Dear design office,

We supply clinics and care homes, and need a motor-driven trainer for the legs and arms of people with weak or paralysed limbs. The user stays in a chair or wheelchair behind it. It must turn the limbs, help a weak effort, or resist a strong one, in both directions.

We need 15 N m at the leg crank and 6 N m at the arm crank, both up to 60 rpm. A leg weighs about 10 kg and an arm 4 kg. Expect 300 N down on one foot support and 250 N down on one hand grip, without damage or tipping.

Shoes up to 105 mm wide must fit, with the inner sides of the feet no more than 200 mm apart. Stiff knees need a pedal radius of 80 mm or less, others at least 110 mm. The arm crank's height should adjust by at least 70 mm. A carer changes from leg to arm training without tools.

For storage, whatever stands on the floor must fit in 650 x 620 mm. One person moves the machine, so keep it to 45 kg. It runs from a 230 V socket at about 140 W, and must suit IEC 60601-1. The user needs a stop that does not rely on software. No outer surface may pass 48 °C during full resistance at 60 rpm in a room of 23 °C.

We expect 800 a year, at a middle price. We are a metal fabrication shop. Our tooling budget allows plastic moulds only for parts up to about 200 mm long, and each machine is put together by one fitter with hand tools.

Kind regards,
Purchasing, rehabilitation equipment

## Design

**What the loads ask**

x runs from the front wheels' axle toward the user.

- Legs: 15 N m at 60 rpm is 15 × 6.28 = 94 W. The user must also be able to drive the motor, so the reduction has to run backwards.
- A foot's 300 N acts at the middle of the sole, 103 mm outside the crank's middle plane. That is 31 N m on the crank, besides 300 × 0.125 = 37.5 N m of torque at the long radius.
- A hand's 250 N acts far behind the machine during arm training. That settles the mast and the base.

**Narrow between the feet, wide on the floor**

| Choice | Taken | Rejected, and why |
|---|---|---|
| Leg drive | Motor in the front cross tube, one belt to the crank | Motor across the crank's axis: 180 mm long with its encoder, but the cranks are 82 mm apart |
| Arm drive | Own gear motor in the head | Drive from the leg motor: it would have to follow a sliding mast and a half-turn swivel |
| Base | Rear stand that pulls out 140 mm | Fixed long base: 580 + 140 = 720 mm, over the 650 allowed |
| Resistance | Motor as generator, resistors with a fan | Friction brake: another wearing part at the crank, and the motor is there already |

The body is 56 mm thick. From the middle plane, the crank starts at 41 mm, its plate takes 10, the pedal unit 29, the shell wall 6 and the liner 5. The feet are therefore 2 × 91 = 182 mm apart. The shells are 138 mm wide outside and 116 mm inside.

The crank axis is 338 mm high. At the long radius a level shell clears the floor by 338 − 125 − 105 = 108 mm.

**One belt stage that runs both ways**

The motor gives 1.3 N m at 730 rpm. Pitch circles of 22.4 and 272.4 mm give 12.16 to 1: 1.3 × 12.16 × 0.96 = 15.2 N m at 60 rpm.

The ribbed belt carries 1.3 / 0.0112 = 116 N of difference between its spans. A spring of 78 N on the idler sets an estimated 144 N in each span, so the slack one keeps 144 − 58 = 86 N. Either span can be the slack one, because the drive reverses. Two screws therefore lock the idler after the spring has set it.

The leg shaft runs in two 6004 bearings. The loaded one sees 300 × 178 / 57 = 940 N from the foot. The left bearing is located and the right one floats.

The arm gear motor gives 0.34 × 20 × 0.88 = 6.0 N m. Its hollow output rides on the arm shaft, and three rubber mounts take the torque.

**Shells that hang, and pedals that move whole**

The foot stands 94 mm below the pedal axis, so the shell hangs upright under load. A free calf guide steadies the leg.

The shell walls and the bars of the calf guides bend across their thickness, so their strength grows with its square. Walls of 4 mm, calf bars of 5 and cuff bars of 2.5 would leave margins of about 1.5, and IEC 60601-1 asks at least 2.5 against breaking. Walls and soles are therefore 6 mm thick: 1.5 × (6 / 4)² = 3.4. The calf bars take 7 mm and the cuff bars 3.5: 1.5 × 1.4² = 2.9. Together this adds about 0.9 kg.

Pedals and hand grips share one spindle, housing and double-row 3203 bearing. Each spindle screws into its crank by M12 x 1.25. At 25 kN of clamping its 23 mm collar, with its flats, stays seated up to about 25,000 × 0.0035 = 88 N m; the foot asks 300 × 0.098 = 29 N m. The pedal moves between 70 and 125 mm as a unit, with a 19 mm spanner.

**A head that turns to the user without tipping the machine**

The mast leans at 52° and slides 100 mm in steps of 25, which lifts the arm crank by 79 mm. At the upper mast bolt a grip load has a lever of 0.82 m: 205 N m. The 30 x 50 x 2 mm oval tube has about 1,500 mm³ left at its bolt holes, so 137 MPa. The head's weight adds more than a quarter, so at least 171 MPa. Against S355's 470 MPa that leaves 2.7 at most, where 2.5 is asked, and the notches at the holes aren't in it yet. Weight and notches must be worked out before release; if they take too much, the tube needs a thicker wall.

The head swivels 180° on a hollow steel pin in acetal bushes. The harness passes through the pin's 16 mm bore. Both knobs end in a cone that seats in a countersink, which takes out the play.

With head turned, mast raised and stand out, the grip reaches 259 mm behind the feet's rear edge: 250 × 0.259 = 65 N m. At 39 kg (383 N) the centre of mass must then lie 170 mm ahead of that edge, at x = 474 or less. With the stand in, it would have to lie at x = 243 or less, which the turned head makes doubtful.

**Braking heat and the stop circuit**

Full braking at 60 rpm leaves an estimated 59 W in two resistors on a finned sink. A fan draws air through the hatch cover and blows it out under the body. At an estimated 0.65 K/W the sink reaches 23 + 59 × 0.65 = 61 °C. It stands on phenolic laminate and touches no skin. A 110 °C thermostat stops the drive, and a 130 °C cut-out opens the motor lead.

The red key breaks a closed loop that holds the stop relay, so 24 V leaves the power stage without software.

Between the supply and that relay, MOSFETs wired as ideal diodes keep the braking current out of the supply. Plain diodes would run at an estimated 143 °C in air of 45 °C, and the board's FR4, good for about 130 °C, could char. At 6.3 A a diode drops at least 0.35 V, but a MOSFET of 10 mΩ only 0.063 V. The rise of 98 K falls to about 98 × 0.063 / 0.35 = 18 K, so to 63 °C.

**What a fabrication shop makes at 800 a year**

| Pieces | Material | Process and what it asks |
|---|---|---|
| Body, beam, tray, keypad rest | S235; beam floor and seat S355 | Laser, bend, weld; holes for the leg crank's bearing housings bored in line afterwards |
| Front tube, mast tubes | S235; S355 | Sawn tube, bored or milled |
| Cranks | S355, 10 mm | Laser, broached square |
| Shafts; spindles | C45; 42CrMo4 | Turned, milled |
| Large pulley | Aluminium A356 | Gravity die cast, then turned; draft in the web holes |
| Housings, swivel drum | 6061-T6 | Turned, drilled |
| Leg and arm covers | DC01, 1 mm | Pressed; the 362 mm leg cover is too large for our moulds |
| Shells, cuffs | 5052-H32 | Laser, roll; shells welded |
| Cuff bars | Spring steel | Laser |
| Keypad shells, beam cap | ABS | Moulded, 178 mm at most |
| Bushes, mast sleeve, belt guard | Acetal | Turned or cut |
| Heat sink; its frames | 6063-T6; phenolic laminate | Extruded section; laser |
| Liners; straps | Foam; webbing | Die cut; cut to length |

Bought: motors, bearings, belt, medical supply and filter, fan, resistors, wheels, knobs, grips, connectors and fasteners.

**Leads that survive sliding and turning**

Filter, supply and main board sit on one tray in the tube's left half. The belt guard keeps their leads off the belt. One harness climbs inside the mast. A rolling loop in the mast's foot gives slack for the slide, and the harness twists along the mast for the swivel. A coiled cord serves the keypad, which magnets hold on either slope of its rest, so it can face the user in both modes.

**Order of building, and getting back in**

1. Weld, bore and coat the frame.
2. Fit cooler and cable clips through the side hatch, then idler and motor.
3. Fit pulley with belt, shaft and bearings; hook on the spring and lock the idler.
4. Fit guard, mains cord, tray, wheels and stand.
5. Add mast, swivel and the assembled beam.
6. Close hatch and covers, press on the cranks, then screw in pedals and grips built on the bench.
7. Fit the keypad rest and the keypad.

The tray comes out with the left wheel carrier once its plugs are drawn and its earth lead is undone.

**Check against the brief**

| Target | Verdict |
|---|---|
| Turn, help, resist, both ways | The drives allow it: both reverse and can be driven back; the control is to be tested |
| 15 N m, 60 rpm, legs | Not shown: 15.2 N m at 60 rpm rests on an assumed 96% for the belt; to be measured at the crank, with a stronger motor if it falls short |
| 6 N m, 60 rpm, arms | Not shown: 6.0 N m has no reserve and assumes 88% for the gears; to be measured likewise |
| 10 kg legs, 4 kg arms; 300 and 250 N | To be tested; the shell walls and calf guides have estimated margins of 3.4 and 2.9, where IEC 60601-1 asks at least 2.5 against breaking; the mast's is open |
| No tipping | To be tested, stand out; doubtful with it in |
| Shoes 105 mm; feet 200 mm apart | Met: 116 mm; 182 mm |
| Radius 80 or less, 110 or more | Met: 70 and 125 mm |
| Height adjustment 70 mm | Met: 79 mm |
| Legs to arms without tools | Met: wing screw, knobs, keypad lifted over |
| Floor 650 x 620 mm | Met: 580 x 560 mm, stand in |
| 45 kg | To be weighed; estimate 39 kg |
| 230 V, about 140 W | Probably missed at full leg load: motor and fan alone take 5.5 A × 24 V + 2.4 W = 134 W, or 134 / 0.9 = 149 W at the socket if the supply reaches 90%. Does the buyer accept about 150 W, or a dearer, more efficient motor? Such a motor would also send more than 59 W to the resistors in full braking, so the sink's 61 °C and the surface's 41 °C must then be estimated again. |
| IEC 60601-1 | Not met yet in the guard against tipping; the rest to be tested |
| Stop without software | Met by the circuit |
| 48 °C surface | To be tested; estimate 41 °C |
| Moulds to 200 mm; hand tools | Met: 178 mm; a screw clamp presses on the cranks |
| Middle price, 800 a year | Not shown: pieces, press tools, the pulley's die and the fitter's hours must be costed, and the buyer asked for a figure |

Weak spots, of which I accept all but the first:

- Nothing interlocks the stand with the swivel, so the carer must draw it out first. If that is forgotten, a hand's load can tip the machine onto the user. A mechanical interlock must keep the head from turning until the stand is fully out, and the stand from going in while the head is turned; its way past the sliding mast has to be worked out.
- Changing the pedal radius needs a spanner, and a crank comes off only with a puller.
- The mast sleeve's gauge is picked for each pair of tubes.
- The front tube clears the floor by only 7.5 mm.

The model that follows doesn't have the interlock yet. I release it only with that in and the mast's margin shown, and once the buyer has accepted the power or the more efficient motor is in too.

design.py (build123d, millimetres) builds the pieces and their assembly, and ends with product, the parts list, where each made piece names the folder of its shop programs. Its other words: bodies: what moves as one, the first standing still; joins: how the copies of a body hold; joints: a tree, each at 0 in the pose drawn; stops: copies that meet at the end of a range; couples: gears, screws, belts and cables; springs: their two ends; cables: drawn only; order: each copy with the way it comes from, and how far; show: about six seconds of the product at work; bends: pressed aside as the other moves; limbs: a latch, tab or flap that bends as part of its piece; yearly: how many are made in a year; spec: the ratings, loads, sizes and flows of such a product; drives: what moves each axis; tools: tool points with their payload; unit: two parts of one bought reducer or screw. Part 1 of 5:

FILE: design.py
"""Motor-driven leg and arm trainer for use from a chair. x runs toward the user, y to the user's right, z up."""
import math

from build123d import *


LEFT, RIGHT = -1, 1
SIDES = (LEFT, RIGHT)
UP = (Align.CENTER, Align.CENTER, Align.MIN)
DOWN = (Align.CENTER, Align.CENTER, Align.MAX)
PITCH = {3: 0.5, 4: 0.7, 5: 0.8, 6: 1, 8: 1.25, 10: 1.5}  # ISO metric coarse
PLATE = 3  # sheet of the body and the beam
EDGE_BREAK = 0.3  # cut edges that a hand meets are broken so far in the shop, and drawn square
CIRCLIPS = {12: (11.5, 1, 1.8, 3.3), 15: (14.3, 1, 2.2, 3.6), 17: (16.2, 1, 2.3, 3.8), 20: (19, 1.2, 2.6, 4), 25: (23.9, 1.2, 3, 4.4), 30: (28.6, 1.5, 3.5, 5)}  # DIN 471: groove, thickness, back, lugs
BORE_CIRCLIPS = {32: (33.7, 1.2, 3.2, 5.4), 42: (44.5, 1.75, 4.1, 5.9)}  # DIN 472
WELD_NUTS = {6: (11, 5, 8, 0.75), 8: (14, 6.5, 10.5, 0.9)}  # DIN 929: across flats, height, hole in the sheet, depth of the pilot

# Front tube and wheels
WHEEL_D, WHEEL_W, TRACK = 135, 30, 560
FRONT = (0, WHEEL_D / 2)
TUBE_D, TUBE_WALL, TUBE_L = 120, 3, 498
WINDOW, WINDOW_ANGLE = (64, 50), 38  # for the belt and the cables
DISC_D, DISC_T, DISC_SEAT = 115.3, 12, 115.6  # the wheel carriers, and the bored ends of the tube
CARRIER_SCREWS = (200, 290)
FLANGE_D, FLANGE_T, FLANGE_LAND = 110, 6, 100  # the motor flange clears the raw bore, but for a land of so many degrees that is welded beside the window
LEAD_NOTCH, STUD_NOTCH, BELT_GUARD_T, GUARD_POST_L, GUARD_POST_R = (30, 26), (24, 8), 2, 30, 45
GLAND_Y, GLAND_ANGLE, GLAND_D = 190, -15, 16
GLAND_HOLE, GLAND_COLLAR, GLAND_DEEP, GLAND_THREAD, GLAND_NUT = 23, (26, 2), 5, 15, (22, 5)  # a welded ring gives the gland and its lock nut flat seats
AXLE_D, AXLE_L = 10, 20

# Body
CRANK = (360, 338)
LEAN = 52
BODY_W = 56
BODY_INSIDE = BODY_W - 2 * PLATE
FRONT_FACE, REAR_FACE = 150, -138  # across the body, from the crank
FRONT_TOP, REAR_TOP, NOTCH = -70, -88, -178  # along the body, from the crank
FRONT_WALL_T = 8
PLATE_NOSE_R = 60
KNEE, KNEE_ANGLE = -308, 16
SEAM, HANGING_HOLE = (0.5, 0.3), (6, 14)  # the line where the arm leaves the body: width and depth; the hole in the rear wall: across, and above the notch
BODY_HATCH = [(100, 80), (188, 95), (188, 208), (160, 232), (100, 155)]  # in the right side plate: the middles of its round corners
BODY_HATCH_R, HATCH_LAP, HATCH_COVER_T, HATCH_SCREW_ANGLES = 15, 14, 2, {0: 230, 1: 320, 3: 95, 4: 160}  # the corner that the idler arm sweeps has no screw
INTAKE_AT, INTAKE_SLOT, INTAKE_PITCH, INTAKE_COUNT = (146, 125), (76, 4), 9, 7
CLIP_T, CLIP_W, CLIP_HOLE, CLIP_REACH = 1.2, 12, 6, 8  # nylon P-clips; the reach is from the cable's skin to the stud

# Brake cooler: a fan blows down through a finned sink, which stands on the bottom wall between two insulating frames
COOLER_AT = (30, -3)  # behind the bottom wall's knee, and to the left
SINK_W, SINK_L, SINK_GAP, SINK_PITCH, SINK_CHANNELS = 40, 70, 3.2, 4.6, (22, 28, 28, 28, 28, 28, 28, 22)
COOLER_FRAME_T, COOLER_BORE, COOLER_SCREW_PITCH = 4, 35, 32  # the holes of a 40 mm fan
FAN_T, FAN_BORE, FAN_HUB, FAN_STRUT, FAN_BLADES = 25, 38, 22, 2.5, 5
OUTLET_W, OUTLET_PITCH, OUTLETS = 6.5, 9.5, (18, 35, 35, 18)
RESISTOR_SIZE, RESISTOR_HOLE_PITCH, RESISTOR_LUG, RESISTOR_AT = (38, 25, 12), 30, 2, 49  # case SOT-227
THERMOSTAT_HOLE_PITCH, THERMOSTAT_LUG, THERMOSTAT_TABS, THERMOSTAT_H, THERMOSTAT_AT = 24, 0.7, 12, 20, 15

# Pull-out stand
STAND, STAND_SLOPE, STAND_TRAVEL = (491, 31), 6, 140
STAND_D, STAND_WALL, STAND_L = 42, 2, 346
STEM_W, STEM_H, STEM_L, STEM_Z, STEM_BEVEL = 49, 10, 213, 10, 45
ARM_END, ARM_END_TOP, ARM_END_LIP, UNDERSIDE = -25, 25, 5, -16
STAND_STOP, STOP_SHOULDER, FLOOR_HOLE, STAND_CLAMP, GUIDE_ENDS, GUIDE_T = -63, 12, 20, -46, (-92, -32), 8
CAP_L = 12
CAP_PLUG, FOOT_W, FOOT_KEY = 20, 30, 8  # the foot lies under the steel for the plug's length, and the web between them keys it in a slot

# Leg drive
MOTOR_D, MOTOR_L, MOTOR_FACE, MOTOR_SHAFT, MOTOR_SPIGOT, MOTOR_PCD = 80, 160, BODY_INSIDE / 2 + FLANGE_T, 10, 30, 60
MOTOR_PIN = (0, MOTOR_PCD / 2)
SMALL_R, LARGE_R = 10, 135
RIBS, RIB_PITCH, RIB_ANGLE, RIB_DEPTH, RIB_ROOT = 6, 2.34, 40, 2, 0.5  # belt section PJ of ISO 9982
BELT_Y, BELT_BACK = 8, 1.6
PULLEY_W, PULLEY_WEB, PULLEY_HUB_D, PULLEY_HUB_L, PULLEY_BORE, PULLEY_RIM_R = 18, 7, 50, 30, 25, 123
PULLEY_FACE = BELT_Y + PULLEY_W / 2
PULLEY_HOLES, PULLEY_HOLE_D, PULLEY_HOLE_R = 6, 50, 88
LEG_KEY, ARM_KEY = (8, 7, 20, 4), (5, 5, 25, 3)  # DIN 6885: width, height, length, depth in the shaft
# The idler's swing makes the belt's path 1399 to 1441 long. The spring gives 144 N a span on the nominal belt, 160 N on one 10 shorter and 128 N at the end of the take-up.
IDLER_HINGE, IDLER_REACH, IDLER_ANGLE, IDLER_SWING, IDLER_R = (260, 150), 90, 155, (-25, 30), 20
IDLER_ARM_T, IDLER_ARM_W, IDLER_HUB_R, IDLER_LOCK_R, IDLER_COLLAR = 4, 26, 38, 28, 6
IDLER_BAR_T, IDLER_BAR_W, IDLER_BAR_ANGLE = 6, 18, 115
PIVOT_SHOULDER, PIVOT_HEAD, PIVOT_THREAD = (8, 4.1), (13, 3.1), (6, 9)  # DIN 923: across and long
SPRING_D, SPRING_WIRE, SPRING_Y, SPRING_POST_AT = 18, 1.8, -13, (70, 135)  # the post's radius and angle are from the crank
POST_D, POST_NECK, POST_HOLE = 10, (7, 3), 8
INDEX_R, INDEX_ANGLE, SENSOR_REACH, SENSOR_SPACER = 128.5, 185, 12, 18
IDLER_BEARING, ARM_BEARING, LEG_BEARING = (12, 28, 8, 17.1), (15, 32, 9, 20.4), (20, 42, 12, 27)  # 6001, 6002, 6004: bore, outside, width, inner ring
SPINDLE_BEARING = (17, 40, 17.5, 24.5)  # 3203, two rows
CLINCH_NUT = (6.4, 0.9, 8.7, 2)  # M5: shank and body, across and high
SEAT_FIT = 0.02  # the idler's roller turns under its load, so its seat is so much smaller than the outer rings, N7; all other seats are H7
FLOAT = 1  # of each crank shaft the left bearing is located; the right one stands so far from its housing's shoulder and slides there
LEG_NOSE, LEG_SEAT, LEG_PILOT, LEG_FLANGE_D, LEG_SCREW_R, COVER_SCREW_TURN = 19, 23, 52, 84, 33, 60

# Covers
COVER_T, COVER_GAP, COVER_PLAY = 1, 0.2, 0.8
LEG_COVER_R, LEG_COVER_H, LEG_COVER_ROUND = 181, 38, 37
LEG_NOTCH_W, LEG_NOTCH_TURN = 294, 3.4
COVER_SCREW_R, COVER_GROOVE = 36, (10, 2.5, 3.5)  # the screws' heads lie sunk in a pressed ring, 3 clear of the crank: its floor, depth and flank
ARM_COVER_R, ARM_COVER_H, ARM_COVER_ROUND = 99, 48, 40
BOSS_R, BOSS_H = 28, 57

# Cranks and the spindle unit that pedals and hand grips share
CRANK_T = 10
SQUARE_FIT, SQUARE_LEAD = 0.03, 0.5  # the shafts' squares are so much over the cranks' holes, r6 in H7, and have a lead-in; the bolt holds each crank on its shaft's shoulder
LEG_CRANK_Y, LEG_CRANK_W, LEG_CRANK_ENDS, LEG_SQUARE, LEG_ANGLE = 41, 32, (-20, 148), 14, 54
PEDAL_RADII = (70, 125)
ARM_CRANK_Y, ARM_CRANK_W, ARM_CRANK_ENDS, ARM_SQUARE, ARM_ANGLE = 65, 26, (-20, 115), 11, -5
GRIP_RADIUS = 95
SPINDLE_THREAD, SPINDLE_PITCH, SPINDLE_FLATS = 12, 1.25, 19  # 8 mm of this thread strip at 64 kN and are drawn to 25 kN
SPINDLE_COLLAR, SPINDLE_SEAT, SPINDLE_FILLET, SPANNER_GAP = 23, 10, 0.4, 8.5  # a 19 mm spanner to DIN 3110 enters the gap
HUB_FACE, HUB_D, HUB_SCREW_R, HUB_HOLE = 29, 60, 25, 20

# Foot shells, from the pedal axis: along the sole, and above it
SHELL_TILTS, SHELL_W, TOE, HEEL, SOLE = (40, 46), 138, -123, 62, -105
INNER_RIM = ((TOE, -90), (-113, -45), (-84, 3), (-12, 47), (HEEL, 36))
OUTER_RIM = ((TOE, -90), (-100, -72), (-70, -61), (HEEL, -44))
HEEL_RIM = (36, 22, -1, -22, -33, -36, -36, -37, -38, -39, -41, -42, -44)  # every 15 degrees round the heel
SHELL_T, LINER_T = 6, 5
PATCH, PATCH_SIZE, PATCH_HOLES, PATCH_GRIP = (66, -72), (38, 44, 3), ((-12, -11), (-12, 11)), 7.5
STRAP_W, STRAP_T, STRAP_L = 40, 2, 520
STRAP_SLOT, STRAP_SLOT_SIZE, STRAP_LEAN = (37, -84), (44, 7), 22  # in the inner wall
STRAP_TAIL, STRAP_PLATE, STRAP_SCREW_PITCH = 25, (40, 16, 2), 22  # the strap's end is clamped on the crank's side of that wall
STRAP_TURN, STRAP_AT, STRAP_FOLD = 32, (488, -180), 195

# Calf guides
CALF_PIVOT, CALF_PIVOT_ANGLE, CALF_REST, CALF_SWING = 53, 30, 42, 60
CALF_BAR_W, CALF_BAR_T, CALF_BAR_L, HORN_L, HORN_W = 20, 7, 108, 36, 12
WING_AT, PEG_AT, CUFF_AT, CUFF_TRAVEL = 85, 100, 176, (-20, 15)
WING_HEAD = (26, 5, 5.5)  # span, thickness and height: low, to pass 4 over the crank's bolt at the long pedal radius
CALF_SPRING_T, CALF_SPRING_ENDS, CUFF_RIVETS, CALF_BAR_SCREW = 3.5, (60, 202), 26, 30
CUFF_W, CUFF_T, CUFF_R, CUFF_FLAT, CUFF_ANGLE, CUFF_TIP = 90, 2, 50, 12, 50, 36
CUFF_STRAP_W, CUFF_LOOP, HOOK_TAPE_T = 45, 135, 1.5
CALF_BORE, CALF_FLANGE, CALF_PLAY = 14, (22, 1.5), 0.3
CALF_SLEEVE_L = CALF_FLANGE[1] + CALF_BAR_T + CALF_PLAY

# Mast, along the body from the crank
MAST_OFFSET, MAST_FOOT, MAST_END, MAST_TRAVEL = 213, -352, 355, 100
INNER_MAST, OUTER_MAST = (30, 50, 14, 2), (36, 56, 17, 1.5)  # flat oval: depth, width, corner, wall
OUTER_START, MAST_TOP, SLEEVE_L = 140, 385, 215
MAST_KNOB, PAD_D, PAD_T = 162, 28, 10
MAST_STEP, MAST_STOP, SLEEVE_T, SLEEVE_SEAM = 25, 200, 1.2, 7
PAD_SPIGOT, PAD_PIP = 16, 0.7  # the knob pad's spigot stands so far into the tube, and the sleeve snaps over it
BRACKET_W, BRACKET_ENDS = 40, (-301, -146)
MAST_BOLTS, MAST_CABLE, MAST_CABLE_Y, CABLE_WAY = (-275, -172), -225, -9, 16  # the harness's plugs pass the cable way
KNOB_D, KNOB_H, KNOB_STUD, KNOB_NECK = 52, 41, 15, 5
KNOB_DOG, KNOB_SEAT = (6, 3), 9  # the dog finds a hole, and the cone behind it seats in that hole's countersink

# Head, from the swivel axis on the underside of the beam
HEAD_TILT, SWIVEL_OFFSET, SWIVEL_RANGE = 5, 13, 180
DRUM_D, DRUM_H, DRUM_FLOOR, DRUM_HUB_D, DRUM_HUB_H = 122, 28, 17, 44, 26
SWIVEL_BASE_D, SWIVEL_BASE_T, SWIVEL_KNOB_R = 110, 10, 30
PIN_D, PIN_BORE, PIN_SPIGOT, BUSH_D, BUSH_L = 30, CABLE_WAY, 24, 34, 14
STOP_R, STOP_ANGLE, STOP_D, STOP_GROOVE = 40, 90, 8, (8.6, 6)
BEAM_SCREWS, BEAM_SEAT_L, BEAM_SEAT_T = (48, 40), 66, 8
BEAM_W, BEAM_H, BEAM_END = 70, 68, 101
END_CAP_L, END_CAP_SCREWS = 14, ((BEAM_END - 7, -18), (BEAM_END - 7, 18))
END_CAP_CORNER, END_CAP_ROOT, END_CAP_RIB_ROOT = 2, PLATE / 2, 0.8  # radii inside the cap's spigot: between its walls, at their foot, and round the ribs
ARM_AXIS = (-297, BEAM_H)
CHEEK_R, ARM_PILOT, ARM_FLANGE_D, ARM_SCREW_R, ARM_SEAT, RING_SCREW_R = 52, 40, 68, 28.5, 45, 19.5
GEAR_W, GEAR_CENTRES, GEAR_SCREW_R, GEAR_SCREWS, ARM_MOTOR_D, ARM_MOTOR_ENDS = 44, 34, 43, (45, 135, 215), 58, (42, 152, 172)
ARM_BORE, OUTPUT_D, COLLAR_D, COLLAR_T, ARM_SENSOR = 17, 30, 52, 8, (45, 68)
MOUNT_HOLE, MOUNT_D, MOUNT_LIP, MOUNT_BORE = 11, 14, 2, 7  # the gear motor rides on the shaft, and rubber mounts take its torque
RING_D, RING_T = 50, 3
GRIP_D, GRIP_L, GRIP_BORE, GRIP_TUBE, GRIP_RING, GUARD_D = 32, 123, 24.4, (25, 2), 17, 92
FIXED_GRIP_X, FIXED_GRIP_Y = 72, 39
JUNCTION_X, JUNCTION_SIZE, JUNCTION_SCREWS, SOCKET = -46, (25, 32, 10), 42, (69, 20)
JUNCTION_PLUGS = {"motor": (-7.5, 10, 1), "encoder": (-7.5, 0, 2), "index": (-7.5, -10, 2), "keypad": (6, 10, 3), "harness 1": (6, 0, 3), "harness 2": (6, -10, 3)}  # place and columns
HATCH = (-60, 32, 54)  # from, to and width of the opening under the saddle

# Keypad and its rest
REST_T, REST_W, REST_FOOT, REST_ANGLE = 2, 64, -60, 69
LUG, LUG_R = (-10, 88), 62
SADDLE_SCREWS = ((40, -16), (40, 16))
KEYPAD_AT, KEYPAD_TILT = 63, 25
KEYPAD_W, KEYPAD_L, KEYPAD_T, KEYPAD_SEAM, KEYPAD_WALL, KEYPAD_CORNER = 92, 178, 25, 10, 2.5, 6
KEY_COLUMN, KEY_ROW, KEY_FIRST, KEY_D = 29, 21.5, 14.5, 9
DISPLAY_AT, DISPLAY_WINDOW = 148, (60, 13)
PANEL_RIM, PANEL_DEPTH = 5, 0.4
BOARD_T, KEY_BOARD, KEY_BOARD_TOP = 1.6, (83, 168), 13
KEYPAD_SCREWS = [(x, y) for x in (-35, 35) for y in (25, 167)]
KEYPAD_POSTS = [(x, y) for x in (-14.5, 14.5) for y in (25, 68, 111)]
KEYPAD_MAGNETS, KEYPAD_RIBS, RIB_SIZE, REST_PLAY = (50, 128), (35, 110), (2, 2.5), 0.4  # two ribs straddle the rest, on either of its slopes
CORD_EXIT, CORD_PLUG, BEEPER = (20, 166), (20, 141), (35, 122)
KEYS = [(KEY_COLUMN * column, KEY_FIRST + KEY_ROW * row) for row in range(5) for column in (-1, 0, 1)] + [(-KEY_COLUMN, KEY_FIRST + KEY_ROW * 5)]
STOP_KEY = KEYS[-1]
GREEN_KEYS = [key for key in KEYS[9:15] if key[0] >= 0]
WHITE_KEYS = [key for key in KEYS[:-1] if key not in GREEN_KEYS]

# Tray in the front tube, from the left wheel carrier
TRAY_T, TRAY_W, TRAY_L, TRAY_Z, TRAY_LIP, TRAY_FLANGE, TRAY_SCREWS = 3, 84, 200, 8, 16, 36, (40, -14)
STANDOFF_L, EARTH_STUD_Y = 8, -225
MAIN_BOARD, MAIN_BOARD_AT, MAIN_BOARD_HOLES = (76, 160), 113, (66, 150)
SUPPLY_SIZE, SUPPLY_AT, SUPPLY_HOLES = (51, 102, 28), 140, (44, 95)
FILTER_SIZE, FILTER_AT, FILTER_HOLES, FILTER_PLUG = (35, 44, 28), (0, 47), 54, (8, 14, 12)
EARTH_AT = (28, 16)
POWER_PLUGS = {"supply": (-24, 23), "leg motor": (-23, 70), "cut-out": (13.5, 34)}  # two poles each, and each of another series, so that no lead fits a neighbour's header
SUPPLY_PIN_PITCH, SUPPLY_PIN_HOLE = 3.96, 1.7  # JST VH
SIGNAL_PLUGS = {"encoder": (-10, 70), "index": (30, 59)}
HARNESS_PLUG, RESISTOR_PLUG = (13, 70), (27.5, 34)


def polar(length, angle, start=(0, 0)):
    return start[0] + length * math.cos(math.radians(angle)), start[1] + length * math.sin(math.radians(angle))


def on_body(along, across):
    """x and z of a place that is measured from the crank, along and across the leaning body."""
    return polar(across, LEAN + 90, polar(along, LEAN, CRANK))


def on_stand(along, above):
    """x and z of a place that is measured from the stand's tube, along and above its stem."""
    return polar(above, 90 - STAND_SLOPE, polar(along, -STAND_SLOPE, STAND))


def onto_tube(start, angle):
    """Where a line from start first meets the front tube."""
    way, gap = Vector(polar(1, angle)), Vector(FRONT) - Vector(start)
    return polar(gap.dot(way) - math.sqrt((TUBE_D / 2) ** 2 - gap.length**2 + gap.dot(way) ** 2), angle, start)


def facing(side, at, y, spin=0):
    """A place on that side whose z points outward, y from the middle; its x is turned up from rearward by spin."""
    x, z = polar(1, spin)
    return Location(Plane((at[0], side * y, at[1]), x_dir=(x, 0, z), z_dir=(0, side, 0)))


def radial(angle, radius, height):
    """A place on a cylinder about z, with its own z pointing outward."""
    return Rot(Z=angle) * Pos(radius, 0, height) * Rot(Y=90)


def circle_of(radius, count, start=0):
    return [polar(radius, start + 360 * k / count) for k in range(count)]


def corners(size, centre=(0, 0)):
    return [(centre[0] + x * size[0] / 2, centre[1] + y * size[1] / 2) for x in SIDES for y in SIDES]


FLIP = Rot(X=180)
TUBE_ACROSS = (Vector(FRONT) - Vector(CRANK)).dot(Vector(polar(1, LEAN + 90)))
FRONT_WALL_FOOT = onto_tube(on_body(0, FRONT_FACE - FRONT_WALL_T / 2), LEAN + 180)
FRONT_WALL_START = -math.dist(FRONT_WALL_FOOT, on_body(0, FRONT_FACE - FRONT_WALL_T / 2))
FRONT_WALL_MITRE = round(math.degrees(math.asin((FRONT_FACE - FRONT_WALL_T / 2 - TUBE_ACROSS) / (TUBE_D / 2))))
BELLY = KNEE_ANGLE - STAND_SLOPE + 180
IDLER, SPRING_POST = polar(IDLER_REACH, IDLER_ANGLE, IDLER_HINGE), polar(*SPRING_POST_AT, CRANK)
IDLER_LOCKS = [polar(side * IDLER_LOCK_R, IDLER_BAR_ANGLE, IDLER_HINGE) for side in SIDES]
LEG_SENSOR = polar(INDEX_R + SENSOR_REACH, INDEX_ANGLE, CRANK)
LEG_FACE, ARM_FACE = LEG_COVER_H - COVER_GROOVE[1] - COVER_T, BOSS_H - COVER_T
LEG_BOSS = LEG_COVER_H - COVER_T - 0.4
LEG_COVER_TURN = LEAN + 180 - LEG_NOTCH_TURN
LEG_HOUSING_TURN = LEG_COVER_TURN + COVER_SCREW_TURN
PEDALS = [polar(PEDAL_RADII[0], LEG_ANGLE + turn, CRANK) for turn in (0, 180)]
SHELL_Y = LEG_CRANK_Y + CRANK_T + HUB_FACE
CALF_AT = polar(CALF_PIVOT, CALF_PIVOT_ANGLE)
MAST_MITRE = 90 - LEAN - HEAD_TILT
SWIVEL = polar(DRUM_H, 90 - HEAD_TILT, polar(SWIVEL_OFFSET, -HEAD_TILT, on_body(MAST_TOP, MAST_OFFSET)))
BRACKET_T = MAST_OFFSET - INNER_MAST[0] / 2 - FRONT_FACE
SADDLE_TOP = BEAM_H + REST_T


def grooves(radius, middle):
    """The V grooves of a pulley for the ribbed belt, with z rising."""
    flank = RIB_DEPTH * math.tan(math.radians(RIB_ANGLE / 2))
    steps = ((0, -RIB_ROOT / 2 - flank), (RIB_DEPTH, -RIB_ROOT / 2), (RIB_DEPTH, RIB_ROOT / 2), (0, RIB_ROOT / 2 + flank))
    return [(radius - deep, middle + (k - (RIBS - 1) / 2) * RIB_PITCH + z) for k in range(RIBS) for deep, z in steps]


def stepped(*steps, lead=0.5):
    """Radius and height along a turned face from steps (diameter, from, to); both ends are chamfered by lead, inward if it is positive."""
    points = [(d / 2, z) for d, start, end in steps for z in (start, end)]
    (r0, z0), (r1, z1) = points[0], points[-1]
    way = math.copysign(abs(lead), z1 - z0)
    return [(r0 - lead, z0), (r0, z0 + way), *points[1:-1], (r1, z1 - way), (r1 - lead, z1)]


def solid(outside):
    return [(0, outside[0][1]), *outside, (0, outside[-1][1])]


def bored(*steps):
    return stepped(*steps, lead=-0.5)[::-1]


def journal(bearing, seat, end, side=1):
    """Steps from a shoulder to a shaft's end: a bearing's seat, k6, and the groove of its circlip."""
    d, groove, thickness, at = bearing[0] + 0.01, *CIRCLIPS[bearing[0]][:2], seat + bearing[2]
    steps = [(d, seat, at), (groove, at, at + thickness + 0.1), (d, at + thickness + 0.1, end)]
    return steps if side > 0 else [(d, -b, -a) for d, a, b in steps[::-1]]


def housing_bore(bearing, nose, seat, lip, face):
    """A bearing's seat, H7, between the groove of a circlip and a shoulder."""
    d, (groove, thickness, *_) = bearing[1], BORE_CIRCLIPS[bearing[1]]
    start, end = seat - thickness - 0.1, seat + bearing[2] + 0.1
    return bored((d, nose, start), (groove, start, seat), (d, seat, end), (lip, end, face))


def hook_end(start, hook):
    """Steps of a pin's end, with a neck for the spring's eye at the height hook."""
    low, high = hook - POST_NECK[1] / 2, hook + POST_NECK[1] / 2
    return (POST_D, start, low), (POST_NECK[0], low, high), (POST_D, high, high + 2.5)


# Half sections of the turned pieces, radius and height
TUBE_SEAT = TUBE_L / 2 - DISC_T
FRONT_TUBE = [(TUBE_D / 2, -TUBE_L / 2), (TUBE_D / 2, TUBE_L / 2)] + bored((DISC_SEAT, -TUBE_L / 2, -TUBE_SEAT), (TUBE_D - 2 * TUBE_WALL, -TUBE_SEAT, TUBE_SEAT), (DISC_SEAT, TUBE_SEAT, TUBE_L / 2))
LEG_SHAFT_END, ARM_SHAFT_END = LEG_CRANK_Y + CRANK_T - 0.5, ARM_CRANK_Y + CRANK_T - 0.5
HUB_END = PULLEY_FACE - PULLEY_HUB_L
LEG_SHAFT = solid(stepped(*journal(LEG_BEARING, LEG_SEAT, LEG_SHAFT_END, -1), (PULLEY_BORE - 0.02, -LEG_SEAT, HUB_END - 1.3), (23.9, HUB_END - 1.3, HUB_END), (PULLEY_BORE - 0.02, HUB_END, PULLEY_FACE),
                          (30, PULLEY_FACE, PULLEY_FACE + 2), (25, PULLEY_FACE + 2, LEG_SEAT - FLOAT), *journal(LEG_BEARING, LEG_SEAT - FLOAT, LEG_SHAFT_END)))
ARM_SHAFT = solid(stepped(*journal(ARM_BEARING, ARM_SEAT - FLOAT, ARM_SHAFT_END, -1), (ARM_BORE - 0.02, FLOAT - ARM_SEAT, ARM_SEAT), *journal(ARM_BEARING, ARM_SEAT, ARM_SHAFT_END)))
LEG_HOUSING = stepped((LEG_PILOT - 0.06, LEG_NOSE, BODY_W / 2), (LEG_FLANGE_D, BODY_W / 2, LEG_FACE), (LEG_PILOT, LEG_FACE, LEG_BOSS)) + housing_bore(LEG_BEARING, LEG_NOSE, LEG_SEAT, 36, LEG_BOSS)
ARM_HOUSING = (stepped((ARM_PILOT - 0.06, BEAM_W / 2 - PLATE, BEAM_W / 2), (ARM_FLANGE_D, BEAM_W / 2, BEAM_W / 2 + 6), (46, BEAM_W / 2 + 6, ARM_FACE))
               + housing_bore(ARM_BEARING, BEAM_W / 2 - PLATE, ARM_SEAT, 27, ARM_FACE))
CRANK_PULLEY = ([(PULLEY_BORE / 2 + 0.5, 0), (LARGE_R - 0.5, 0), (LARGE_R, 0.5), *grooves(LARGE_R, PULLEY_W / 2), (LARGE_R, PULLEY_W),
                 (PULLEY_RIM_R + 1, PULLEY_W), (PULLEY_RIM_R, PULLEY_WEB + 3), (PULLEY_RIM_R - 3, PULLEY_WEB), (PULLEY_HUB_D / 2 + 6, PULLEY_WEB),
                 (PULLEY_HUB_D / 2 + 3, PULLEY_WEB + 3), (PULLEY_HUB_D / 2, PULLEY_WEB + 3), (PULLEY_HUB_D / 2, PULLEY_HUB_L - 0.5), (PULLEY_HUB_D / 2 - 0.5, PULLEY_HUB_L)]
                + bored((PULLEY_BORE, 0, PULLEY_HUB_L))[:-1])
MOTOR_PULLEY = ([(SMALL_R + 1, 0), (SMALL_R + 1.5, 0.5), (SMALL_R + 1.5, 1.2), (SMALL_R, 1.2), *grooves(SMALL_R, PULLEY_W / 2), (SMALL_R, PULLEY_W - 1.2), (SMALL_R + 1.5, PULLEY_W - 1.2), (SMALL_R + 1.5, 27.5), (SMALL_R + 1, 28)]
                + bored((MOTOR_SHAFT, 0, 28)))
MOTOR_SET_SCREW = 23
IDLER_GROOVE = IDLER_COLLAR + 2 * IDLER_BEARING[2]
IDLER_HOOK, POST_HOOK = BODY_INSIDE / 2 - IDLER_ARM_T - SPRING_Y, BODY_INSIDE / 2 + SPRING_Y
IDLER_PIN = solid(stepped((16, 0, IDLER_COLLAR), (12, IDLER_COLLAR, IDLER_GROOVE), (11.5, IDLER_GROOVE, IDLER_GROOVE + 1.1), (12, IDLER_GROOVE + 1.1, IDLER_GROOVE + 3), *hook_end(IDLER_GROOVE + 3, IDLER_HOOK)))
WELDED_POST = solid(stepped((POST_HOLE - 0.2, -PLATE, 0), *hook_end(0, POST_HOOK)))
GLAND_SEAT = stepped((GLAND_HOLE - 0.2, -GLAND_DEEP, 0), (GLAND_COLLAR[0], 0, GLAND_COLLAR[1])) + bored((GLAND_D + 0.2, -GLAND_DEEP, GLAND_COLLAR[1]))
KNOB_PAD = solid(stepped((PAD_SPIGOT - 0.2, -OUTER_MAST[3] - PAD_PIP, 0), (PAD_D, 0, PAD_T), lead=0.1))
IDLER_ROLLER = stepped((2 * IDLER_R, IDLER_COLLAR - 1.5, IDLER_GROOVE + 0.5)) + bored((23, IDLER_COLLAR - 1.5, IDLER_COLLAR), (IDLER_BEARING[1] - SEAT_FIT, IDLER_COLLAR, IDLER_GROOVE + 0.5))
SPINDLE_GROOVE = SPINDLE_SEAT + SPINDLE_BEARING[2]
SPINDLE = solid(stepped((SPINDLE_THREAD, -CRANK_T, -2), (10, -2, 0), (SPINDLE_COLLAR, 0, SPINDLE_SEAT), *journal(SPINDLE_BEARING, SPINDLE_SEAT, SPINDLE_GROOVE + 3)))
SPINDLE_HOUSING = stepped((HUB_D, SPANNER_GAP, HUB_FACE)) + bored((34, SPANNER_GAP, SPINDLE_SEAT), (SPINDLE_BEARING[1], SPINDLE_SEAT, HUB_FACE))
PIN_SEAT, PIN_GROOVE = SWIVEL_BASE_T - DRUM_H, DRUM_HUB_H + 2.1
SWIVEL_PIN = (stepped((PIN_SPIGOT - 0.2, -DRUM_H, PIN_SEAT), (PIN_D - 0.08, PIN_SEAT, PIN_GROOVE), (28.6, PIN_GROOVE, PIN_GROOVE + 1.6), (PIN_D - 0.08, PIN_GROOVE + 1.6, PIN_GROOVE + 9))
              + bored((PIN_BORE, -DRUM_H, PIN_GROOVE + 9)))
SWIVEL_DRUM = (stepped((DRUM_D, -DRUM_H, 0)) + [(DRUM_HUB_D / 2, 0)] + stepped((DRUM_HUB_D, 0, DRUM_HUB_H))[2:]
               + bored((SWIVEL_BASE_D + 2, -DRUM_H, -DRUM_FLOOR), (BUSH_D + 6.5, -DRUM_FLOOR, 2 - DRUM_FLOOR), (BUSH_D, 2 - DRUM_FLOOR, DRUM_HUB_H)))
SWIVEL_BUSH = stepped((BUSH_D + 0.08, -BUSH_L, 0), (BUSH_D + 6, 0, 2)) + bored((PIN_D + 0.1, -BUSH_L, 2))
CALF_SLEEVE = stepped((CALF_FLANGE[0], 0, CALF_FLANGE[1]), (CALF_BORE - 0.06, CALF_FLANGE[1], CALF_SLEEVE_L), lead=0.3) + stepped((6.2, 0, CALF_SLEEVE_L), lead=-0.1)[::-1]
INDEX_COLLAR = stepped((COLLAR_D, 0, COLLAR_T)) + bored((OUTPUT_D + 0.04, 0, COLLAR_T))


def section(points, plane=Plane.XZ):
    with BuildSketch(plane) as sketch:
        with BuildLine():
            Polyline(*points, close=True)
        make_face()
    return sketch.sketch


def band(points, radii, thickness, plane=Plane.XY):
    """The section of a strip that is bent along points with those radii; its thickness lies to their left."""
    points = [Vector(p) for p in points]
    ways = [(b - a).normalized() for a, b in zip(points, points[1:])]
    lefts = [Vector(-way.Y, way.X) for way in ways]
    shifted = [points[0] + lefts[0] * thickness, *(p + (a + b) * (thickness / (1 + a.dot(b))) for p, a, b in zip(points[1:], lefts, lefts[1:])), points[-1] + lefts[-1] * thickness]
    other_radii = [r - thickness * math.copysign(1, a.cross(b).Z) for r, a, b in zip(radii, ways, ways[1:])]
    with BuildSketch(plane) as sketch:
        with BuildLine():
            FilletPolyline(*points, radius=radii)
            FilletPolyline(*shifted, radius=other_radii)
            Line(points[0], shifted[0])
            Line(points[-1], shifted[-1])
        make_face()
    return sketch.sketch


def drill(d, depth):
    Cylinder(d / 2, depth, align=DOWN, mode=Mode.SUBTRACT)


def tap(d, depth):
    """A blind thread, with its core hole two pitches deeper."""
    drill(d, depth)
    drill(round(d - PITCH[d], 1), depth + 2 * PITCH[d])


def countersink(d, depth):
    """For a screw to ISO 10642."""
    drill(1.1 * d, depth)
    Cone(d / 2, 1.13 * d, 0.63 * d, align=DOWN, mode=Mode.SUBTRACT)


def knob_seat(depth):
    """A hole for the knob's dog, countersunk at 90 degrees for its cone."""
    d = KNOB_DOG[0] + 0.5
    drill(d, depth)
    Cone(d / 2, KNOB_SEAT / 2, (KNOB_SEAT - d) / 2, align=DOWN, mode=Mode.SUBTRACT)


def turned(profile):
    with BuildPart() as piece:
        revolve(section(profile), Axis.Z)
    return piece.part


def round_tube(d, wall, start, end):
    with BuildPart() as tube:
        with BuildSketch(Plane.XY.offset(start)):
            Circle(d / 2)
            Circle(d / 2 - wall, mode=Mode.SUBTRACT)
        extrude(amount=end - start)
    return tube.part


def oval(depth, width, corner, wall, height):
    with BuildSketch(Plane.XY.offset(height)) as sketch:
        RectangleRounded(depth, width, corner)
        RectangleRounded(depth - 2 * wall, width - 2 * wall, corner - wall, mode=Mode.SUBTRACT)
    return sketch.sketch


# Base
TUBE_SCREWS = [radial(angle, TUBE_D / 2, side * (TUBE_L - DISC_T) / 2) for side in (1, -1) for angle in CARRIER_SCREWS]
GLAND = radial(GLAND_ANGLE, TUBE_D / 2, GLAND_Y)


def make_front_tube():
    with BuildPart() as tube:
        revolve(section(FRONT_TUBE), Axis.Z)
        with BuildSketch(Plane.YZ.rotated((0, 0, WINDOW_ANGLE))):
            RectangleRounded(*WINDOW, 8)
        extrude(amount=TUBE_D, mode=Mode.SUBTRACT)
        with Locations(*TUBE_SCREWS):
            drill(5.5, 2 * TUBE_WALL)
        with Locations(GLAND):
            drill(GLAND_HOLE, 2 * TUBE_WALL)
    return tube.part


def make_gland_seat():
    return turned(GLAND_SEAT)


CLINCH_HOLES = [polar(LEG_SCREW_R, LEG_HOUSING_TURN + angle, CRANK) for angle in range(0, 360, 120)]
STAND_CLAMP_AT = (STAND[0] + STAND_CLAMP, STAND[1] + STEM_Z + STEM_H / 2)
SEAM_LINE = [on_body(NOTCH - along, REAR_FACE) for along in (1, 100)]
HATCH_SCREWS = [polar(BODY_HATCH_R + HATCH_LAP / 2, angle, BODY_HATCH[corner]) for corner, angle in HATCH_SCREW_ANGLES.items()]


def hatch_outline(lap):
    with BuildSketch() as outline:
        Polygon(*BODY_HATCH, align=None)
        offset(amount=BODY_HATCH_R + lap)
    return outline.sketch


def side_plate(side, holes):
    """As seen from the left. The hole for the bearing housing is bored in line with the other plate's, after welding."""
    front, belly = onto_tube(on_body(0, FRONT_FACE), LEAN + 180), onto_tube(on_stand(KNEE, UNDERSIDE), BELLY)
    with BuildPart() as plate:
        with BuildSketch():
            with BuildLine():
                Polyline(front, on_body(FRONT_TOP, FRONT_FACE), on_body(PLATE_NOSE_R, PLATE_NOSE_R), on_body(PLATE_NOSE_R, -PLATE_NOSE_R), on_body(REAR_TOP, REAR_FACE), on_body(NOTCH, REAR_FACE),
                         on_stand(ARM_END, ARM_END_TOP), on_stand(ARM_END, UNDERSIDE), on_stand(KNEE, UNDERSIDE), belly)
                RadiusArc(belly, front, -TUBE_D / 2)
            make_face()
            for d, places in ((LEG_PILOT, [CRANK]), (CLINCH_NUT[0], CLINCH_HOLES), *holes):
                with Locations(*places):
                    Circle(d / 2, mode=Mode.SUBTRACT)
            if side == RIGHT:
                add(hatch_outline(0), mode=Mode.SUBTRACT)
        extrude(amount=PLATE)
        with BuildSketch(Plane.XY.offset(PLATE - SEAM[1] if side == LEFT else 0)):
            SlotArc(Edge.make_line(*SEAM_LINE), SEAM[0])
        extrude(amount=SEAM[1], mode=Mode.SUBTRACT)
    return plate.part


def make_left_side_plate():
    return side_plate(LEFT, [(3.4, [LEG_SENSOR]), (POST_HOLE, [SPRING_POST])])


def make_right_side_plate():
    return side_plate(RIGHT, [(6.6, IDLER_LOCKS), (PIVOT_HEAD[0] + 0.5, [IDLER_HINGE]), (4, HATCH_SCREWS), (WELD_NUTS[8][2], [STAND_CLAMP_AT])])


def make_hatch_cover():  # its slots are the cooler's intake
    with BuildPart() as lid:
        with BuildSketch():
            add(hatch_outline(HATCH_LAP))
            with Locations(*HATCH_SCREWS):
                Circle(2.25, mode=Mode.SUBTRACT)
            with Locations(INTAKE_AT):
                with GridLocations(0, INTAKE_PITCH, 1, INTAKE_COUNT):
                    SlotOverall(*INTAKE_SLOT, mode=Mode.SUBTRACT)
        extrude(amount=HATCH_COVER_T)
    return lid.part


def make_front_wall():
    with BuildPart() as wall:
        with BuildSketch(Plane.XY.offset(FRONT_TOP)):
            Rectangle(FRONT_WALL_T, BODY_INSIDE)
        extrude(amount=FRONT_WALL_START - FRONT_TOP - FRONT_WALL_T)
        split(bisect_by=Plane(Pos(Z=FRONT_WALL_START) * Rot(Y=-FRONT_WALL_MITRE)))
        with Locations(*[radial(180, FRONT_WALL_T / 2, along) for along in MAST_BOLTS]):
            drill(8, FRONT_WALL_T)
        with Locations(Pos(Y=MAST_CABLE_Y) * radial(180, FRONT_WALL_T / 2, MAST_CABLE)):
            drill(CABLE_WAY, FRONT_WALL_T)
    return wall.part


def make_rear_wall():
    with BuildPart() as wall:
        extrude(band([on_stand(ARM_END, ARM_END_TOP), on_body(NOTCH, REAR_FACE), on_body(REAR_TOP, REAR_FACE)], [PLATE], PLATE), amount=BODY_INSIDE / 2, both=True)
        with Locations(Pos(*on_body(NOTCH + HANGING_HOLE[1], REAR_FACE)) * radial(LEAN - 90, 0, 0)):
            drill(HANGING_HOLE[0], PLATE)
    return wall.part


COOLER_SEAT = Pos(KNEE + COOLER_AT[0], COOLER_AT[1], UNDERSIDE + PLATE)
COOLER_HOLES = corners((COOLER_SCREW_PITCH, COOLER_SCREW_PITCH))
COOLER_PILOTS, COOLER_FIXINGS = COOLER_HOLES[::3], COOLER_HOLES[1:3]  # on one diagonal two screws' heads locate the cooler, on the other it is screwed from below


def slots(lengths, width, pitch):
    """Side by side along y, about the origin."""
    with BuildSketch() as row:
        for k, length in enumerate(lengths):
            with Locations((0, (k - (len(lengths) - 1) / 2) * pitch)):
                SlotOverall(length, width)
    return row.sketch


def make_bottom_wall():
    knee = (KNEE, UNDERSIDE)
    reach = math.dist(onto_tube(polar(PLATE, BELLY - 90, on_stand(*knee)), BELLY), polar(PLATE, BELLY - 90, on_stand(*knee)))
    with BuildPart() as wall:
        extrude(band([polar(reach, 180 + KNEE_ANGLE, knee), knee, (ARM_END, UNDERSIDE), (ARM_END, ARM_END_LIP)], [PLATE, 2 * PLATE], PLATE, Plane.XZ), amount=BODY_INSIDE / 2, both=True)
        with Locations((STAND_STOP + 1, 0, UNDERSIDE + PLATE)):  # the way to the stand's stop screw
            drill(FLOOR_HOLE, PLATE)
        extrude(COOLER_SEAT * slots(OUTLETS, OUTLET_W, OUTLET_PITCH), amount=-PLATE, mode=Mode.SUBTRACT)  # the cooler's outlet
        for d, places in ((6, COOLER_PILOTS), (3.4, COOLER_FIXINGS)):
            with Locations(*[COOLER_SEAT * Pos(*at) for at in places]):
                drill(d, PLATE)
    return wall.part


RESISTOR_SEATS, THERMOSTAT_SEATS = ([radial(angle, SINK_W / 2, height) for angle in (180, 0)] for height in (RESISTOR_AT, THERMOSTAT_AT))
RESISTOR_HOLES, THERMOSTAT_HOLES = [(side * RESISTOR_HOLE_PITCH / 2, 0) for side in SIDES], [(0, side * THERMOSTAT_HOLE_PITCH / 2) for side in SIDES]
SINK_THREADS = ([(3, 10.5, end * Pos(*at)) for end in (FLIP, Pos(Z=SINK_L)) for at in COOLER_HOLES]
                + [(4, 7.5, seat * Pos(*at)) for seat in RESISTOR_SEATS for at in RESISTOR_HOLES] + [(3, 7.5, seat * Pos(*at)) for seat in THERMOSTAT_SEATS for at in THERMOSTAT_HOLES])


def sink_section():
    with BuildSketch() as profile:
        RectangleRounded(SINK_W, SINK_W, 1)
        add(slots(SINK_CHANNELS, SINK_GAP, SINK_PITCH), mode=Mode.SUBTRACT)
    return profile.sketch


def make_heat_sink():
    with BuildPart() as sink:
        extrude(sink_section(), amount=SINK_L)
        for d, depth, place in SINK_THREADS:
            with Locations(place):
                tap(d, depth)
    return sink.part


def make_cooler_frame():
    with BuildPart() as frame:
        with BuildSketch():
            RectangleRounded(SINK_W, SINK_W, 1)
            Circle(COOLER_BORE / 2, mode=Mode.SUBTRACT)
            with Locations(*COOLER_HOLES):
                Circle(1.7, mode=Mode.SUBTRACT)
        extrude(amount=COOLER_FRAME_T)
    return frame.part


def make_stand_guide():
    with BuildPart() as guide:
        with Locations((sum(GUIDE_ENDS) / 2, 0)):
            Box(GUIDE_ENDS[1] - GUIDE_ENDS[0], BODY_INSIDE, GUIDE_T, align=UP)
        with Locations((STAND_STOP, 0, GUIDE_T)):
            drill(8, GUIDE_T)
    return guide.part


KEY_SLOT = (2 * CAP_PLUG + FOOT_KEY, FOOT_KEY)  # half of it lies in each end of the tube


def make_stand_tube():
    with BuildPart() as tube:
        add(round_tube(STAND_D, STAND_WALL, -STAND_L / 2, STAND_L / 2))
        with BuildSketch(Plane.XZ):  # the slots that key the feet
            with Locations(*[(0, side * STAND_L / 2) for side in SIDES]):
                SlotOverall(*KEY_SLOT, rotation=90)
        extrude(amount=STAND_D, mode=Mode.SUBTRACT)
    return tube.part


STEM_FOOT = STEM_Z / math.tan(math.radians(STEM_BEVEL)) - STAND_D / 2 / math.sin(math.radians(STEM_BEVEL))
STEM_TIP = STEM_FOOT + STEM_H / math.tan(math.radians(STEM_BEVEL))


def make_stand_stem(bevelled=True):
    """Its bevelled end lies on the stand's tube."""
    with BuildPart() as stem:
        with BuildSketch():
            with Locations((-STEM_L, 0)):
                Rectangle(STEM_L + STEM_TIP, STEM_W, align=(Align.MIN, Align.CENTER))
            with Locations((STAND_STOP - STAND_TRAVEL / 2, 0)):  # the ends of this slot stop the stand
                SlotCenterToCenter(STAND_TRAVEL - 0.6, AXLE_D + 0.6, mode=Mode.SUBTRACT)
        extrude(amount=STEM_H)
        if bevelled:
            split(bisect_by=Plane(Pos(X=STEM_FOOT) * Rot(Y=-STEM_BEVEL)))
    return stem.part


def make_foot_cap():
    plug = STAND_D / 2 - STAND_WALL + 0.5
    with BuildPart() as cap:
        with BuildSketch():
            Circle(STAND_D / 2)
            with Locations((0, -STAND[1] / 2)):  # the foot
                RectangleRounded(FOOT_W, STAND[1], 2)
        extrude(amount=CAP_L)
        fillet([edge for edge in cap.edges().group_by(Axis.Z)[-1] if edge.length > STAND_D], 5)
        with BuildSketch():  # the saddle under the tube, and its web
            with Locations((0, -STAND[1] / 2)):
                RectangleRounded(FOOT_W, STAND[1], 2)
            Circle(STAND_D / 2 - 0.04, mode=Mode.SUBTRACT)
            with Locations((0, -plug)):
                Rectangle(FOOT_KEY, 3 * STAND_WALL)
        extrude(amount=-CAP_PLUG)
        revolve(section([(plug - 4, 0), (plug, 0), (plug, 1 - CAP_PLUG), (plug - 1, -CAP_PLUG), (plug - 4, -CAP_PLUG)]), Axis.Z)
        with Locations((0, 0, CAP_L - 5)):
            drill(2 * plug - 8, CAP_L - 5)
    return cap.part


def make_wheel_carrier():
    with BuildPart() as carrier:
        Cylinder(DISC_D / 2, DISC_T, align=UP)
        with Locations((0, 0, DISC_T)):
            drill(8, DISC_T)
        with Locations(*[(side * TRAY_SCREWS[0] / 2, TRAY_SCREWS[1], DISC_T) for side in SIDES]):
            drill(5, DISC_T)
        with Locations(*[radial(angle, DISC_D / 2, DISC_T / 2) for angle in CARRIER_SCREWS]):
            tap(5, 11)
    return carrier.part


GUARD_POSTS = circle_of(GUARD_POST_R, 2, 120)


def bulkhead(holes):
    """A disc across the front tube, with a notch for the motor's leads."""
    with BuildSketch() as disc:
        Circle(FLANGE_D / 2)
        with Locations((-FLANGE_D / 2, 0)):
            RectangleRounded(*LEAD_NOTCH, 5, mode=Mode.SUBTRACT)
        for d, places in holes:
            with Locations(*places):
                Circle(d / 2, mode=Mode.SUBTRACT)
    return disc.sketch


def make_motor_flange():
    land = [(FLANGE_D / 2 - 1, 0), (TUBE_D / 2 - TUBE_WALL, 0), (TUBE_D / 2 - TUBE_WALL, FLANGE_T), (FLANGE_D / 2 - 1, FLANGE_T)]
    with BuildPart() as flange:
        extrude(bulkhead([(MOTOR_SPIGOT + 0.3, [(0, 0)]), (5.5, circle_of(MOTOR_PCD / 2, 4, 45)), (4, [MOTOR_PIN, *GUARD_POSTS])]), amount=FLANGE_T)
        revolve(Rot(Z=WINDOW_ANGLE - FLANGE_LAND / 2) * section(land), Axis.Z, FLANGE_LAND)
    return flange.part


def make_belt_guard():  # it keeps the leads of the tray from the belt
    with BuildPart() as guard:
        extrude(bulkhead([(4.5, GUARD_POSTS)]), amount=BELT_GUARD_T)
        with BuildSketch():  # it passes over the earth stud
            with Locations((0, -FLANGE_D / 2)):
                SlotOverall(*STUD_NOTCH, rotation=90)
            with Locations(polar(TUBE_D / 2, GLAND_ANGLE)):  # and past the gland's seat
                Rectangle(2 * GLAND_DEEP + 2, 2 * GLAND_HOLE, rotation=GLAND_ANGLE)
        extrude(amount=BELT_GUARD_T, mode=Mode.SUBTRACT)
    return guard.part


BOARD_POSTS, SUPPLY_POSTS = corners(MAIN_BOARD_HOLES, (0, MAIN_BOARD_AT)), corners(SUPPLY_HOLES, (0, SUPPLY_AT))
FILTER_SCREWS = [(FILTER_AT[0], FILTER_AT[1] + side * FILTER_HOLES / 2) for side in SIDES]

def make_tray():
    half, root = TRAY_W / 2, 4 * TRAY_T
    with BuildPart() as tray:
        lips = band([(half, -TRAY_LIP), (half, 0), (-half, 0), (-half, -TRAY_LIP)], [2 * TRAY_T] * 2, TRAY_T, Plane.XZ.offset(-root))
        extrude(lips, amount=TRAY_L - root, dir=(0, 1, 0))
        extrude(band([(root, 0), (0, 0), (0, -TRAY_FLANGE)], [2 * TRAY_T], TRAY_T, Plane.YZ), amount=half - root, both=True)
        for d, places in ((4.2, BOARD_POSTS + SUPPLY_POSTS), (3, FILTER_SCREWS), (4.5, [EARTH_AT])):
            with Locations(*places):
                drill(d, TRAY_T)
        with Locations(*[Pos(side * TRAY_SCREWS[0] / 2, 0, TRAY_SCREWS[1] - TRAY_Z) * Rot(X=90) for side in SIDES]):
            drill(5.5, TRAY_T)
    return tray.part


def circuit_board(size, centre, holes):
    with BuildPart() as board:
        with BuildSketch():
            with Locations(centre):
                RectangleRounded(*size, 3)
            with Locations(*holes):
                Circle(1.6, mode=Mode.SUBTRACT)
        extrude(amount=BOARD_T)
    return board.part


def make_main_board():
    with BuildPart() as board:
        add(circuit_board(MAIN_BOARD, (0, 0), corners(MAIN_BOARD_HOLES)))
        with Locations((*POWER_PLUGS["supply"], BOARD_T)):
            with GridLocations(0, SUPPLY_PIN_PITCH, 1, 2):
                drill(SUPPLY_PIN_HOLE, BOARD_T)
    return board.part


# Drives
def crank_shaft(profile, square, root, bolt, key, key_at, seat):
    end = profile[-1][1]
    with BuildPart() as shaft:
        revolve(section(profile), Axis.Z)
        for place in (Pos(Z=end), Pos(Z=-end) * FLIP):
            with BuildSketch(Plane(place)):
                Circle(square)
                Rectangle(square + SQUARE_FIT, square + SQUARE_FIT, mode=Mode.SUBTRACT)
            extrude(amount=root - end, mode=Mode.SUBTRACT)
            with Locations(*[place * radial(angle, (square + SQUARE_FIT) / 2, 0) * Rot(Y=45) for angle in range(0, 360, 90)]):
                Box(SQUARE_LEAD * math.sqrt(2), 2 * square, SQUARE_LEAD * math.sqrt(2), mode=Mode.SUBTRACT)
            with Locations(place):
                tap(bolt, 2.5 * bolt)
        with BuildSketch(Plane.YZ.offset(seat / 2 - key[3])):
            with Locations((0, key_at)):
                SlotOverall(key[2], key[0], rotation=90)
        extrude(amount=key[1], mode=Mode.SUBTRACT)
    return shaft.part


LEG_KEY_AT = PULLEY_FACE - PULLEY_HUB_L / 2


def make_leg_shaft():
    return crank_shaft(LEG_SHAFT, LEG_SQUARE, LEG_CRANK_Y, 8, LEG_KEY, LEG_KEY_AT, PULLEY_BORE)


def make_arm_shaft():
    return crank_shaft(ARM_SHAFT, ARM_SQUARE, ARM_CRANK_Y, 6, ARM_KEY, 0, ARM_BORE)


def make_leg_bearing_housing():
    with BuildPart() as housing:
        revolve(section(LEG_HOUSING), Axis.Z)
        with Locations(*[(*at, LEG_FACE) for at in circle_of(LEG_SCREW_R, 3)]):
            countersink(5, LEG_FACE - BODY_W / 2)
        with Locations(*[(*at, LEG_FACE) for at in circle_of(COVER_SCREW_R, 3, COVER_SCREW_TURN)]):
            drill(4, LEG_FACE - BODY_W / 2)
    return housing.part


def make_arm_bearing_housing():
    with BuildPart() as housing:
        revolve(section(ARM_HOUSING), Axis.Z)
        with Locations(*[(*at, BEAM_W / 2 + 6) for at in circle_of(ARM_SCREW_R, 4)]):
            drill(3.4, 6)
        with Locations(*[(*at, ARM_FACE) for at in circle_of(RING_SCREW_R, 3)]):
            tap(3, 8)
    return housing.part


KEYWAY_TO = PULLEY_BORE / 2 + 3.3  # DIN 6885


def make_crank_pulley():
    with BuildPart() as pulley:
        revolve(section(CRANK_PULLEY), Axis.Z)
        with Locations(*circle_of(PULLEY_HOLE_R, PULLEY_HOLES, 30)):
            Cone(PULLEY_HOLE_D / 2, PULLEY_HOLE_D / 2 + 0.5, PULLEY_WEB, align=UP, mode=Mode.SUBTRACT)
        Box(KEYWAY_TO, LEG_KEY[0], PULLEY_HUB_L, align=(Align.MIN, Align.CENTER, Align.MIN), mode=Mode.SUBTRACT)
        with Locations((INDEX_R, 0, PULLEY_W)):
            drill(6.1, 3)
    return pulley.part


def make_motor_pulley():
    with BuildPart() as pulley:
        revolve(section(MOTOR_PULLEY), Axis.Z)
        with Locations(radial(0, SMALL_R + 1.5, MOTOR_SET_SCREW)):
            drill(5, SMALL_R)
    return pulley.part


def make_idler_arm():
    """The two lock screws pass through its curved slots, whose ends are the stops."""
    roller, short = polar(IDLER_REACH, IDLER_ANGLE), math.degrees(0.3 / IDLER_LOCK_R)
    with BuildPart() as arm:
        with BuildSketch():
            Circle(IDLER_HUB_R)
            SlotCenterPoint(Vector(roller) / 2, roller, IDLER_ARM_W)
            for lock in (IDLER_BAR_ANGLE, IDLER_BAR_ANGLE - 180):
                SlotArc(Edge.make_circle(IDLER_LOCK_R, start_angle=lock - IDLER_SWING[1] + short, end_angle=lock - IDLER_SWING[0] - short), 6.6, mode=Mode.SUBTRACT)
        extrude(amount=IDLER_ARM_T)
        with Locations(Pos(*roller) * FLIP):
            countersink(5, IDLER_ARM_T)
        with Locations((0, 0, IDLER_ARM_T)):
            drill(PIVOT_SHOULDER[0] + 0.1, IDLER_ARM_T)
    return arm.part


def make_idler_bar():
    """The pivot screw keeps the arm on it; the lock screws draw it onto the arm, and the arm onto the side plate."""
    with BuildPart() as bar:
        with BuildSketch():
            SlotCenterToCenter(2 * IDLER_LOCK_R, IDLER_BAR_W)
        extrude(amount=IDLER_BAR_T)
        with Locations(*[(x, 0, IDLER_BAR_T) for x in (-IDLER_LOCK_R, 0, IDLER_LOCK_R)]):
            drill(6, IDLER_BAR_T)
    return bar.part
